Subject: Covered centre-well culture dish, 60 mm class

We supply embryology and organ-culture labs, and need a clear, sterile, single-use centre-well tissue culture dish with a loose cover. We expect to sell 3 million a year.

A sample lies in about 1 ml of medium on a clear, flat floor of at least 2.4 cm². The floor must wet evenly. Some users lay a thin round grid or membrane, 28 mm across, over the well. The same dish must hold at least 5 ml of a second liquid to keep the air humid. The two must not mix when the dish is carried 5° off level.

For the microscope, the sample floor may lie no more than 2 mm above the stage. Its underside must stay at least 0.5 mm clear of the bench. Holders and warming blocks take a base 54 to 65 mm across and 13 to 20 mm high. Our trays allow 60 mm across the covered dish.

Dishes spend days at 37 °C in humid incubators, in stacks of ten, carried up to 5° off level. They must not slide off, topple or cling when wet. People pick a dish out by its base, so leave at least 3.5 mm of bare wall in the stack. Gas must get in, but falling dust must have no straight way to the sample. The cover is often put on one edge first and must still settle. Covers piled on the bench must not jam.

The open rim should take a 10 N pinch. Service is 4 to 50 °C, with 70% ethanol wipes outside and gamma sterilisation in the bag. A covered dish should weigh no more than 10 g, as it all becomes clinical waste.

We mould, thermoform, weld, print and pack laboratory ware, some of it in clean rooms. We also buy from toolmakers, glass and film converters, metal stampers, rubber moulders and contract sterilisers.

The designer's answer:

**1. What the dish has to do**

The brief asks for two liquids side by side, a clear view from below, and a cover that breathes. The loads are small. A filled dish weighs about 9 g + 6 g of liquid = 15 g, or 0.15 N. In a stack of ten the lowest cover carries nine of these, about 1.3 N. The 10 N pinch on the open rim is the hard case, because the material must be clear and will probably be brittle.

**2. Two pieces in crystal polystyrene**

The dish is a base and a loose lid, both in medical grade crystal polystyrene. It is clear, bears gamma sterilising, can be made wettable by plasma, and softens well above 50 °C. Polypropylene is tougher but hazy. Polystyrene is brittle and solvents craze it, so nothing snaps or flexes and the corners are rounded.

A separate cup bonded into a plain dish would also make a well. It would put a joint between the two liquids and adhesive beside the sample. I mould the well into the base.

**3. Keeping the two liquids apart**

- **Well:** 19.2 mm across at the floor, 20 mm at the mouth and 4 mm deep. It holds π × 9.8² × 4 = 1.2 ml. Inside the corner round the flat floor is 18.5 mm across, or 2.68 cm².
- **Ledge:** it runs outward from the well mouth and stays clear to 28.4 mm across, where the corner round begins. A 28 mm grid fits. The ledge rises 0.4 mm outward, so it drains into the well. About 1.4 ml brings the medium up to the grid.
- **Ridge:** 31 mm across at the crest, which is the grid's space plus a 0.9 mm wall each side. The crest stands 6.5 mm above the floor.
- **Moat:** it holds 8.6 ml below the crest. 5 ml stands 3.8 mm deep, and a 5° tilt adds 15.6 × tan 5° = 1.4 mm at the ridge. That makes 5.2 mm against 6.5 mm. Medium filled up to the grid comes closer: 4.35 + 14.6 × tan 5° = 5.6 mm.

With 1 ml in the well, the moat's surface is over four times the well's, so it supplies most of the vapour. The outer rim is 5.3 mm above the crest, so an overfilled well spills into the moat.

**4. A hollow ridge**

The ridge could be solid from the floor to the ledge. That fills about 1.4 cm³, adds about 1.5 g and takes the dish from about 8.6 g to 10.1 g, which leaves nothing of the 10 g allowed. It also makes a lump about 5 mm thick beside 0.9 mm walls, which would cool slowly and sink. I fold the wall up instead and leave the ridge open from below.

**5. The floor between bench and lens**

A flat-bottomed dish puts the sample nearest the lens, but the viewing area then rubs on the bench. I run the outer wall on below the floor as a foot ring 0.9 mm high. With a 0.9 mm floor, the sample lies 1.8 mm above the stage.

**6. Outer wall and rim**

The base is 54.84 mm across and 13.56 mm high. The size leaves room for a lid within 60 mm. The top 2.5 mm is a band set out by 0.6 mm. The step stiffens the open rim and gives the tool a parting line at the widest place.

**7. A deep lid that breathes**

A shallow lid with a skirt 4.5 mm deep would leave 9.4 mm of base to hold, but overlap the wall by only 4.2 mm. I choose a skirt that overlaps by 8.7 mm. Air must rise behind it and turn over the rim, so dust has no straight way in. The price is a shorter grip: 4.9 mm of bare wall, or 4.2 mm in a stack.

- **Vent:** three lugs under the ceiling hold it 0.3 mm off the rim. The opening is about 2π × 27 × 0.3 = 51 mm².
- **Lug length:** the lugs reach in to a radius of 25.0 mm at full height. With the lid 1.5 mm off centre, all the play at its mouth, the rim's inner edge lies at 25.1 mm and still meets them. They then run out into the ceiling over 1.2 mm, so a tilted rim finds no edge to hook behind.
- **Centring:** the mouth is 3 mm wider than the base and the seated play is 0.6 mm a side. Inside, the skirt narrows over a ramp 2 mm high. A square step there would be a shelf for the rim to perch on.
- **Piling:** the skirt steps in by 0.65 mm, 7 mm above its edge. A lid set on another clears its crown by 0.1 mm a side and lands on the step, so as drawn the tapers do not wedge.

Taken off, the lid can lean open side down on the rim, with its far edge on the bench.

**8. Stacking without clinging**

A bead 0.7 mm high on the lid surrounds the foot of the dish above, with 0.3 mm of play a side. The foot has three gaps 4 mm wide. They are 0.9 mm high, so air passes over the bead and under the dish.

If every dish and lid shifts the same way, the top of ten moves 9 × 0.9 = 8 mm. The stack's centre of mass then moves about 4 mm, and a 5° tilt adds 6.4 mm, plus about 1.8 mm as the liquid runs downhill. Each lid rests on three lugs, and the sides of that triangle lie about 13 mm from the centre, so the sum of 12.2 mm stays inside it.

The 1.3 N stack load reaches the rim through the lugs. Even on one lug, with about 0.22 mm² of contact, that is 6 MPa, against a strength of about 40 MPa.

**9. Making 3 million**

Both pieces are injection moulded in polished steel with a straight pull. Thermoforming is quick, but the crest is a single solid wall standing on a folded ledge, which one sheet cannot form. At an assumed 10 s cycle, one cavity would need about 8,300 hours a year, so each tool gets several.

- **Base:** parted and side-gated at the foot of the band, the thickest wall at about 1.5 mm. This keeps the gate away from rim and well. Upright walls have at least 1.5° of draft, and no face is undercut. The gate must shear flush, because the lid passes close by.
- **Lid:** parted and side-gated just above the skirt's edge, with 2° on the skirt. Lugs and bead are cut into the tool without slides.
- **Both:** the tools are cut 0.5% larger for shrinkage. No ejector marks are allowed on the well floor or the lid's window.

The dish has no bought parts. Resin, moulds, bags and sterilising come from outside.

**10. Order of assembly**

1. Mould both pieces, remove static and inspect.
2. Plasma-treat the base, open side up.
3. Stand the base on its foot and lay the lid on from above.
4. Stack, bag, seal and gamma sterilise.

**11. Check against the brief**

| Target | Verdict |
|---|---|
| Flat floor, 2.4 cm² | Met: 2.68 cm² |
| Even wetting | To be tested after plasma |
| About 1 ml in the well | Met: 1.2 ml |
| 28 mm grid | Met: clear to 28.4 mm |
| Second liquid, 5 ml | Met: 8.6 ml |
| No mixing at 5° | Met at rest; sloshing to be tested |
| Sample within 2 mm of stage | Met: 1.8 mm |
| Underside 0.5 mm clear | Met: 0.9 mm |
| Holders, 54–65 × 13–20 mm | Met: 54.84 × 13.56 mm |
| Covered dish within 60 mm | Met: 59.4 mm |
| Stack of ten at 5° | Met at rest; carrying to be tested |
| No clinging when wet | To be tested |
| Bare wall in stack, 3.5 mm | Met: 4.2 mm |
| Gas in, no straight way for dust | Met by the layout; gas exchange to be tested |
| Lid settles from one edge | To be tested |
| Piled lids do not jam | To be tested: only 0.1 mm clear a side, before moulding tolerances; these must be summed first, and the lid's 0.65 mm step deepened if they use it up |
| 10 N pinch on open rim | To be tested |
| 4–50 °C, ethanol wipe, gamma | Heat met: the resin softens at about 90 °C; crazing under the wipe, and sterility and clarity after the dose, to be tested |
| 10 g | Met: about 9 g |
| 3 million a year | Met with several cavities per tool |

The main weak spots follow from these choices. The deep skirt leaves room for fingertips or thin jaws only: a gripper pad 8 mm high meets the lid first. Only weight holds the lid, so a dish must be carried by its base. Steam deforms the dish, and solvents stronger than the wipe craze it.

design.py (build123d, millimetres) builds the pieces and their assembly, and ends with product, the parts list, where each made piece names the folder of its shop programs. Its other words: bodies: what moves as one, the first standing still; joints: a tree, each at 0 in the pose drawn; after: joints that move first; loose: taken away before the rest moves; stops: copies that meet at the end of a range; order: each copy with the way it comes from, and how far; show: about six seconds of the product at work; yearly: how many are made in a year; spec: the ratings, loads, sizes and flows of such a product; turn: leaves its place by turning.

FILE: design.py
"""Centre-well tissue culture dish, 60 mm: a base and a loose, vented lid in crystal polystyrene."""
from math import asin, cos, degrees, radians, sin, sqrt, tan

from build123d import *


WALL, LID_WALL = 0.9, 0.8  # floors and walls of the base, top and skirt of the lid
DRAFT = 1.5  # upright walls of the base
FEATURE_DRAFT = 10  # foot, bead and lugs
EDGE, CORNER = 0.25, 0.4  # radii on rim, steps, foot and bead, and where a wall meets a floor or ceiling

# Base. Its outside is a dish 60, for stage holders, warming blocks and racks.
BASE_D, BASE_H = 54.84, 13.56
BAND_H, BAND_STEP = 2.5, 0.6  # the band under the rim, and how far it is set out
RING_D, RING_H = 31, 8.3  # the wall between well and moat, at its crest
WELL_FLOOR_D, WELL_MOUTH_D, WELL_DEPTH = 19.2, 20, 4
LEDGE_RISE = 0.4  # the ledge for a grid or membrane drains into the well
FOOT_H, FOOT_W = 0.9, 0.8  # stacking foot: the wall runs on below the floor
FOOT_GAPS, FOOT_GAP_W = 3, 4  # air gaps in the foot, higher than the bead

# Lid. Its inside is a dish 60 lid: 3 wider than the base at its mouth, 1 at its ceiling.
LID_D, LID_H, LID_DRAFT = 59.4, 10.5, 2
SKIRT_H, SKIRT_STEP = 7, 0.65  # the wider, lower part of the skirt; a piled lid clears the crown and lands on the step
LEAD_IN = 0.5  # radius inside the skirt's edge
RAMP_H = 2  # inside, the step is a ramp, on which an off-centre lid slides home
BEAD_H, BEAD_W = 0.7, 0.6  # stacking bead round the top, and the width of its crest
STACK_PLAY = 0.3  # a side, between the bead and the foot of the dish above
LUGS, LUG_L, LUG_W = 3, 4.5, 0.9  # they hold the ceiling off the rim, and reach in past the rim of a tilted dish
VENT, LUG_RAMP = 0.3, 1.2  # height of the lugs, and the length over which they run out into the ceiling

LEAN_WAY = 51  # from +x
LEAN_CHORD = 18.5  # from the lid's centre to the line on which it crosses the rim
LUG_TURN = 206
HOVER, LIFT = 6, 20  # a hand brings the lid level so far over the rim, and can take it on upward
GRIP_WAY, GRIP_Z = -90, 8  # where the fingers hold the lid: from +x, and above the skirt's edge

FLOOR_Z = FOOT_H + WALL
BAND_Z = BASE_H - BAND_H
CEILING_Z = LID_H - BEAD_H - LID_WALL
BASE_PARTING, LID_PARTING = BAND_Z + EDGE, EDGE  # each mould parts where its piece is widest


def run(height, angle=DRAFT):
    """How far a drafted face moves sideways over a height."""
    return height * tan(radians(angle))


def band(z):
    """Outside radius of the base's band, which narrows toward the rim."""
    return BASE_D / 2 - run(z - BASE_PARTING)


def wall(z):
    """Outside radius of the base's wall and foot."""
    return BASE_D / 2 - BAND_STEP - run(BAND_Z - z)


def skirt(z):
    """Outside radius of the lid below its step."""
    return LID_D / 2 - run(z, LID_DRAFT)


def crown(z):
    """Outside radius of the lid above its step."""
    return skirt(z) - SKIRT_STEP


def half_section(*corners):
    """The outline to revolve, from corners (r, z, radius)."""
    with BuildSketch() as outline:
        Polygon(*[(r, z) for r, z, _ in corners], align=None)
        for r, z, radius in corners:
            if radius:
                fillet(outline.vertices().sort_by_distance((r, z, 0))[0], radius)
    return outline.sketch


def make_base():
    mouth_z = FLOOR_Z + WELL_DEPTH
    ledge_z = mouth_z + LEDGE_RISE
    # radius of each inner wall at a height
    ring = lambda z: RING_D / 2 + run(RING_H - z)
    well = lambda z: (WELL_FLOOR_D + (WELL_MOUTH_D - WELL_FLOOR_D) * (z - FLOOR_Z) / WELL_DEPTH) / 2
    with BuildPart() as gap:
        with BuildSketch(Plane.YZ) as arch:
            Trapezoid(FOOT_GAP_W, FOOT_H, 90 - FEATURE_DRAFT, align=(Align.CENTER, Align.MIN))
            fillet(arch.vertices().group_by(Axis.Y)[-1], CORNER)
        extrude(amount=2 * FOOT_W, both=True)
    with BuildPart() as base:
        with BuildSketch(Plane.XZ):
            add(half_section(
                # underside, hollow under the ledge for an even wall
                (0, FOOT_H, 0),
                (well(FOOT_H) + WALL, FOOT_H, WALL),
                (well(mouth_z - WALL) + WALL, mouth_z - WALL, CORNER),
                (ring(ledge_z - WALL) - WALL, ledge_z - WALL, CORNER),
                (ring(FOOT_H) - WALL, FOOT_H, WALL),
                # foot ring
                (wall(0) - FOOT_W, FOOT_H, EDGE),
                (wall(0) - FOOT_W + run(FOOT_H, FEATURE_DRAFT), 0, EDGE),
                (wall(0), 0, EDGE),
                # outer wall, band and rim
                (wall(BAND_Z), BAND_Z, EDGE),
                (band(BAND_Z), BAND_Z, EDGE),
                (band(BASE_H), BASE_H, EDGE),
                (wall(BASE_H) + BAND_STEP - WALL, BASE_H, EDGE),
                (wall(BAND_Z + WALL) + BAND_STEP - WALL, BAND_Z + WALL, EDGE),
                (wall(BAND_Z + WALL) - WALL, BAND_Z + WALL, EDGE),
                # moat
                (wall(FLOOR_Z) - WALL, FLOOR_Z, CORNER),
                (ring(FLOOR_Z), FLOOR_Z, CORNER),
                # crest, ledge and well
                (ring(RING_H), RING_H, CORNER),
                (ring(RING_H) - WALL, RING_H, CORNER),
                (ring(RING_H) - WALL - run(RING_H - ledge_z), ledge_z, CORNER),
                (well(mouth_z), mouth_z, WALL),
                (well(FLOOR_Z), FLOOR_Z, CORNER),
                (0, FLOOR_Z, 0)))
        revolve(axis=Axis.Z)
        # air gaps in the foot ring
        with PolarLocations(wall(0), FOOT_GAPS, start_angle=90):
            add(gap.part, mode=Mode.SUBTRACT)
    return base.part


def make_lid():
    top_z = LID_H - BEAD_H
    ramp_z = SKIRT_H - LID_WALL - RAMP_H / 2
    bead = wall(0) + STACK_PLAY
    flank = run(BEAD_H, FEATURE_DRAFT)
    with BuildPart() as lug:
        with BuildSketch(Plane.XY.offset(CEILING_Z)):
            Rectangle(LUG_L, LUG_W, align=(Align.MAX, Align.CENTER))
        with BuildSketch(Plane.XY.offset(CEILING_Z - VENT)):
            Rectangle(LUG_L - LUG_RAMP, LUG_W - 2 * run(VENT, FEATURE_DRAFT), align=(Align.MAX, Align.CENTER))
        loft()
    with BuildPart() as lid:
        with BuildSketch(Plane.XZ):
            add(half_section(
                # ceiling and the inside of the skirt
                (0, CEILING_Z, 0),
                (crown(CEILING_Z) - LID_WALL, CEILING_Z, CORNER),
                (crown(ramp_z + RAMP_H) - LID_WALL, ramp_z + RAMP_H, CORNER),
                (skirt(ramp_z) - LID_WALL, ramp_z, CORNER),
                (skirt(0) - LID_WALL, 0, LEAD_IN),
                # outside
                (skirt(0), 0, EDGE),
                (skirt(SKIRT_H), SKIRT_H, EDGE),
                (crown(SKIRT_H), SKIRT_H, EDGE),
                (crown(top_z), top_z, CORNER),
                # bead and top
                (bead + BEAD_W + 2 * flank, top_z, EDGE),
                (bead + BEAD_W + flank, LID_H, EDGE),
                (bead + flank, LID_H, EDGE),
                (bead, top_z, EDGE),
                (0, top_z, 0)))
        revolve(axis=Axis.Z)
        # vent lugs, running into the wall
        with PolarLocations(crown(CEILING_Z) - LID_WALL / 2, LUGS):
            add(lug.part)
    return lid.part


# Leaning, the skirt's outer round bears on the bench, and its inner round on the rim's at both ends of the chord.
HEEL_R, MOUTH_R, RIM_R = LID_D / 2 - EDGE, skirt(LEAD_IN) - LID_WALL + LEAD_IN, band(BASE_H) - EDGE
LEAN = asin(BASE_H / (LEAN_CHORD + HEEL_R))
HALF_CHORD = sqrt(MOUTH_R ** 2 - LEAN_CHORD ** 2)
LID_OUT = sqrt(RIM_R ** 2 - HALF_CHORD ** 2) + LEAN_CHORD * cos(LEAN)
LID_UP = HEEL_R * sin(LEAN) + EDGE * (1 - cos(LEAN))
SWING = degrees(LEAN)
LEANING = Rot(0, 0, LEAN_WAY) * Pos(LID_OUT, 0, LID_UP) * Rot(0, SWING, 0)

# The hand swings the lid along one arc to a level place over the rim, then lowers it onto its lugs.
HOVER_Z = BASE_H + HOVER
SEAT_Z = BASE_H + VENT - CEILING_Z
DROP = HOVER_Z - SEAT_Z
ARC_CENTRE = Vector((LID_OUT - (HOVER_Z - LID_UP) / tan(LEAN / 2)) / 2, 0,
                    (HOVER_Z + LID_UP - LID_OUT / tan(LEAN / 2)) / 2).rotate(Axis.Z, LEAN_WAY)
ARC_AXIS = Vector(0, -1, 0).rotate(Axis.Z, LEAN_WAY)

LID_GRIP = (LEANING * Rot(0, 0, GRIP_WAY - LEAN_WAY) * Pos(crown(GRIP_Z), 0, GRIP_Z)).position
# In a stack, 4.2 of wall is bare between bead and skirt: the base is taken by fingertips, or by jaws under 4 thick.
BARE_Z = (BEAD_H + SEAT_Z) / 2
BASE_GRIP = [0, -wall(BARE_Z), BARE_Z]
LID_N, BASE_N = 0.04, 0.05  # weights, empty
SWING_N = 0.02, 0.007  # newtons of the lid's weight along the arc, at the bench and over the rim


def lid_act(name, joint, *curve):
    """A move of the lid by its skirt, which only its weight resists."""
    return {"act": name, "joint": joint, "from": curve[0][0], "to": curve[-1][0], "grip": "Lid-1",
            "at": list(LID_GRIP), "hold": "Base-1", "by": [], "curve": list(curve), "source": "worked"}


if __name__ == "__main__":
    assembly = Compound(children=[
        Location((0, 0, 0)) * make_base(),  # Base-1
        LEANING * Rot(0, 0, LUG_TURN) * make_lid(),  # Lid-1
    ])

product = {
    "name": "Centre-well tissue culture dish, 60 mm",
    "yearly": 3000000,
    "pieces": {
        "Base": {"folder": "base", "material": "PS medical", "finish": "clear"},
        "Lid": {"folder": "lid", "material": "PS medical", "finish": "clear"},
    },
    "bodies": {"base": ["Base-1"], "lid": ["Lid-1"]},
    "joints": [{"name": "lid", "type": "turn-slide", "on": "base", "moves": "lid", "loose": True,
                "at": list(ARC_CENTRE), "axis": [0, 0, 1], "about": list(ARC_AXIS),
                "range": {"slide": [-DROP, LIFT], "turn": [0, SWING]}, "after": {"lid.turn": SWING}}],
    "stops": [{"joint": "lid.slide", "at": -DROP, "between": ["Lid-1", "Base-1"]}],
    "order": [{"put": ["Base-1"]}, {"put": ["Lid-1"], "from": [0, 0, 1], "travel": LIFT}],
    "show": [{"move": {"lid.turn": SWING}, "seconds": 1.3},
             {"move": {"lid.slide": -DROP}, "seconds": 1.2},
             {"move": {"lid.slide": -DROP}, "seconds": 1},
             {"move": {"lid.slide": 0}, "seconds": 1.2},
             {"move": {"lid.turn": 0}, "seconds": 1.3}],
    "spec": {
        "grams": 9,
        "mates": [["Base-1", "dish 60"], ["Lid-1", "dish 60 lid"]],
        "wetted": ["Base-1", "Lid-1"], "meets": ["water", "ethanol"], "range_c": [4, 50],
        "acts": [
            {"act": "lift the dish off its stack", "mate": "dish 60 lid", "grip": "Base-1", "at": BASE_GRIP,
             "by": ["weight"], "curve": [[0, LID_N + BASE_N], [2, LID_N + BASE_N]], "source": "worked"},
            lid_act("plate lid off", "lid.slide", [-DROP, LID_N], [0, LID_N]),
            lid_act("lean the lid on the rim", "lid.turn", [SWING, -SWING_N[1]], [0, -SWING_N[0]]),
            lid_act("bring the lid over the dish", "lid.turn", [0, SWING_N[0]], [SWING, SWING_N[1]]),
            lid_act("plate lid on", "lid.slide", [0, -LID_N], [-DROP, -LID_N]),
        ],
    },
}
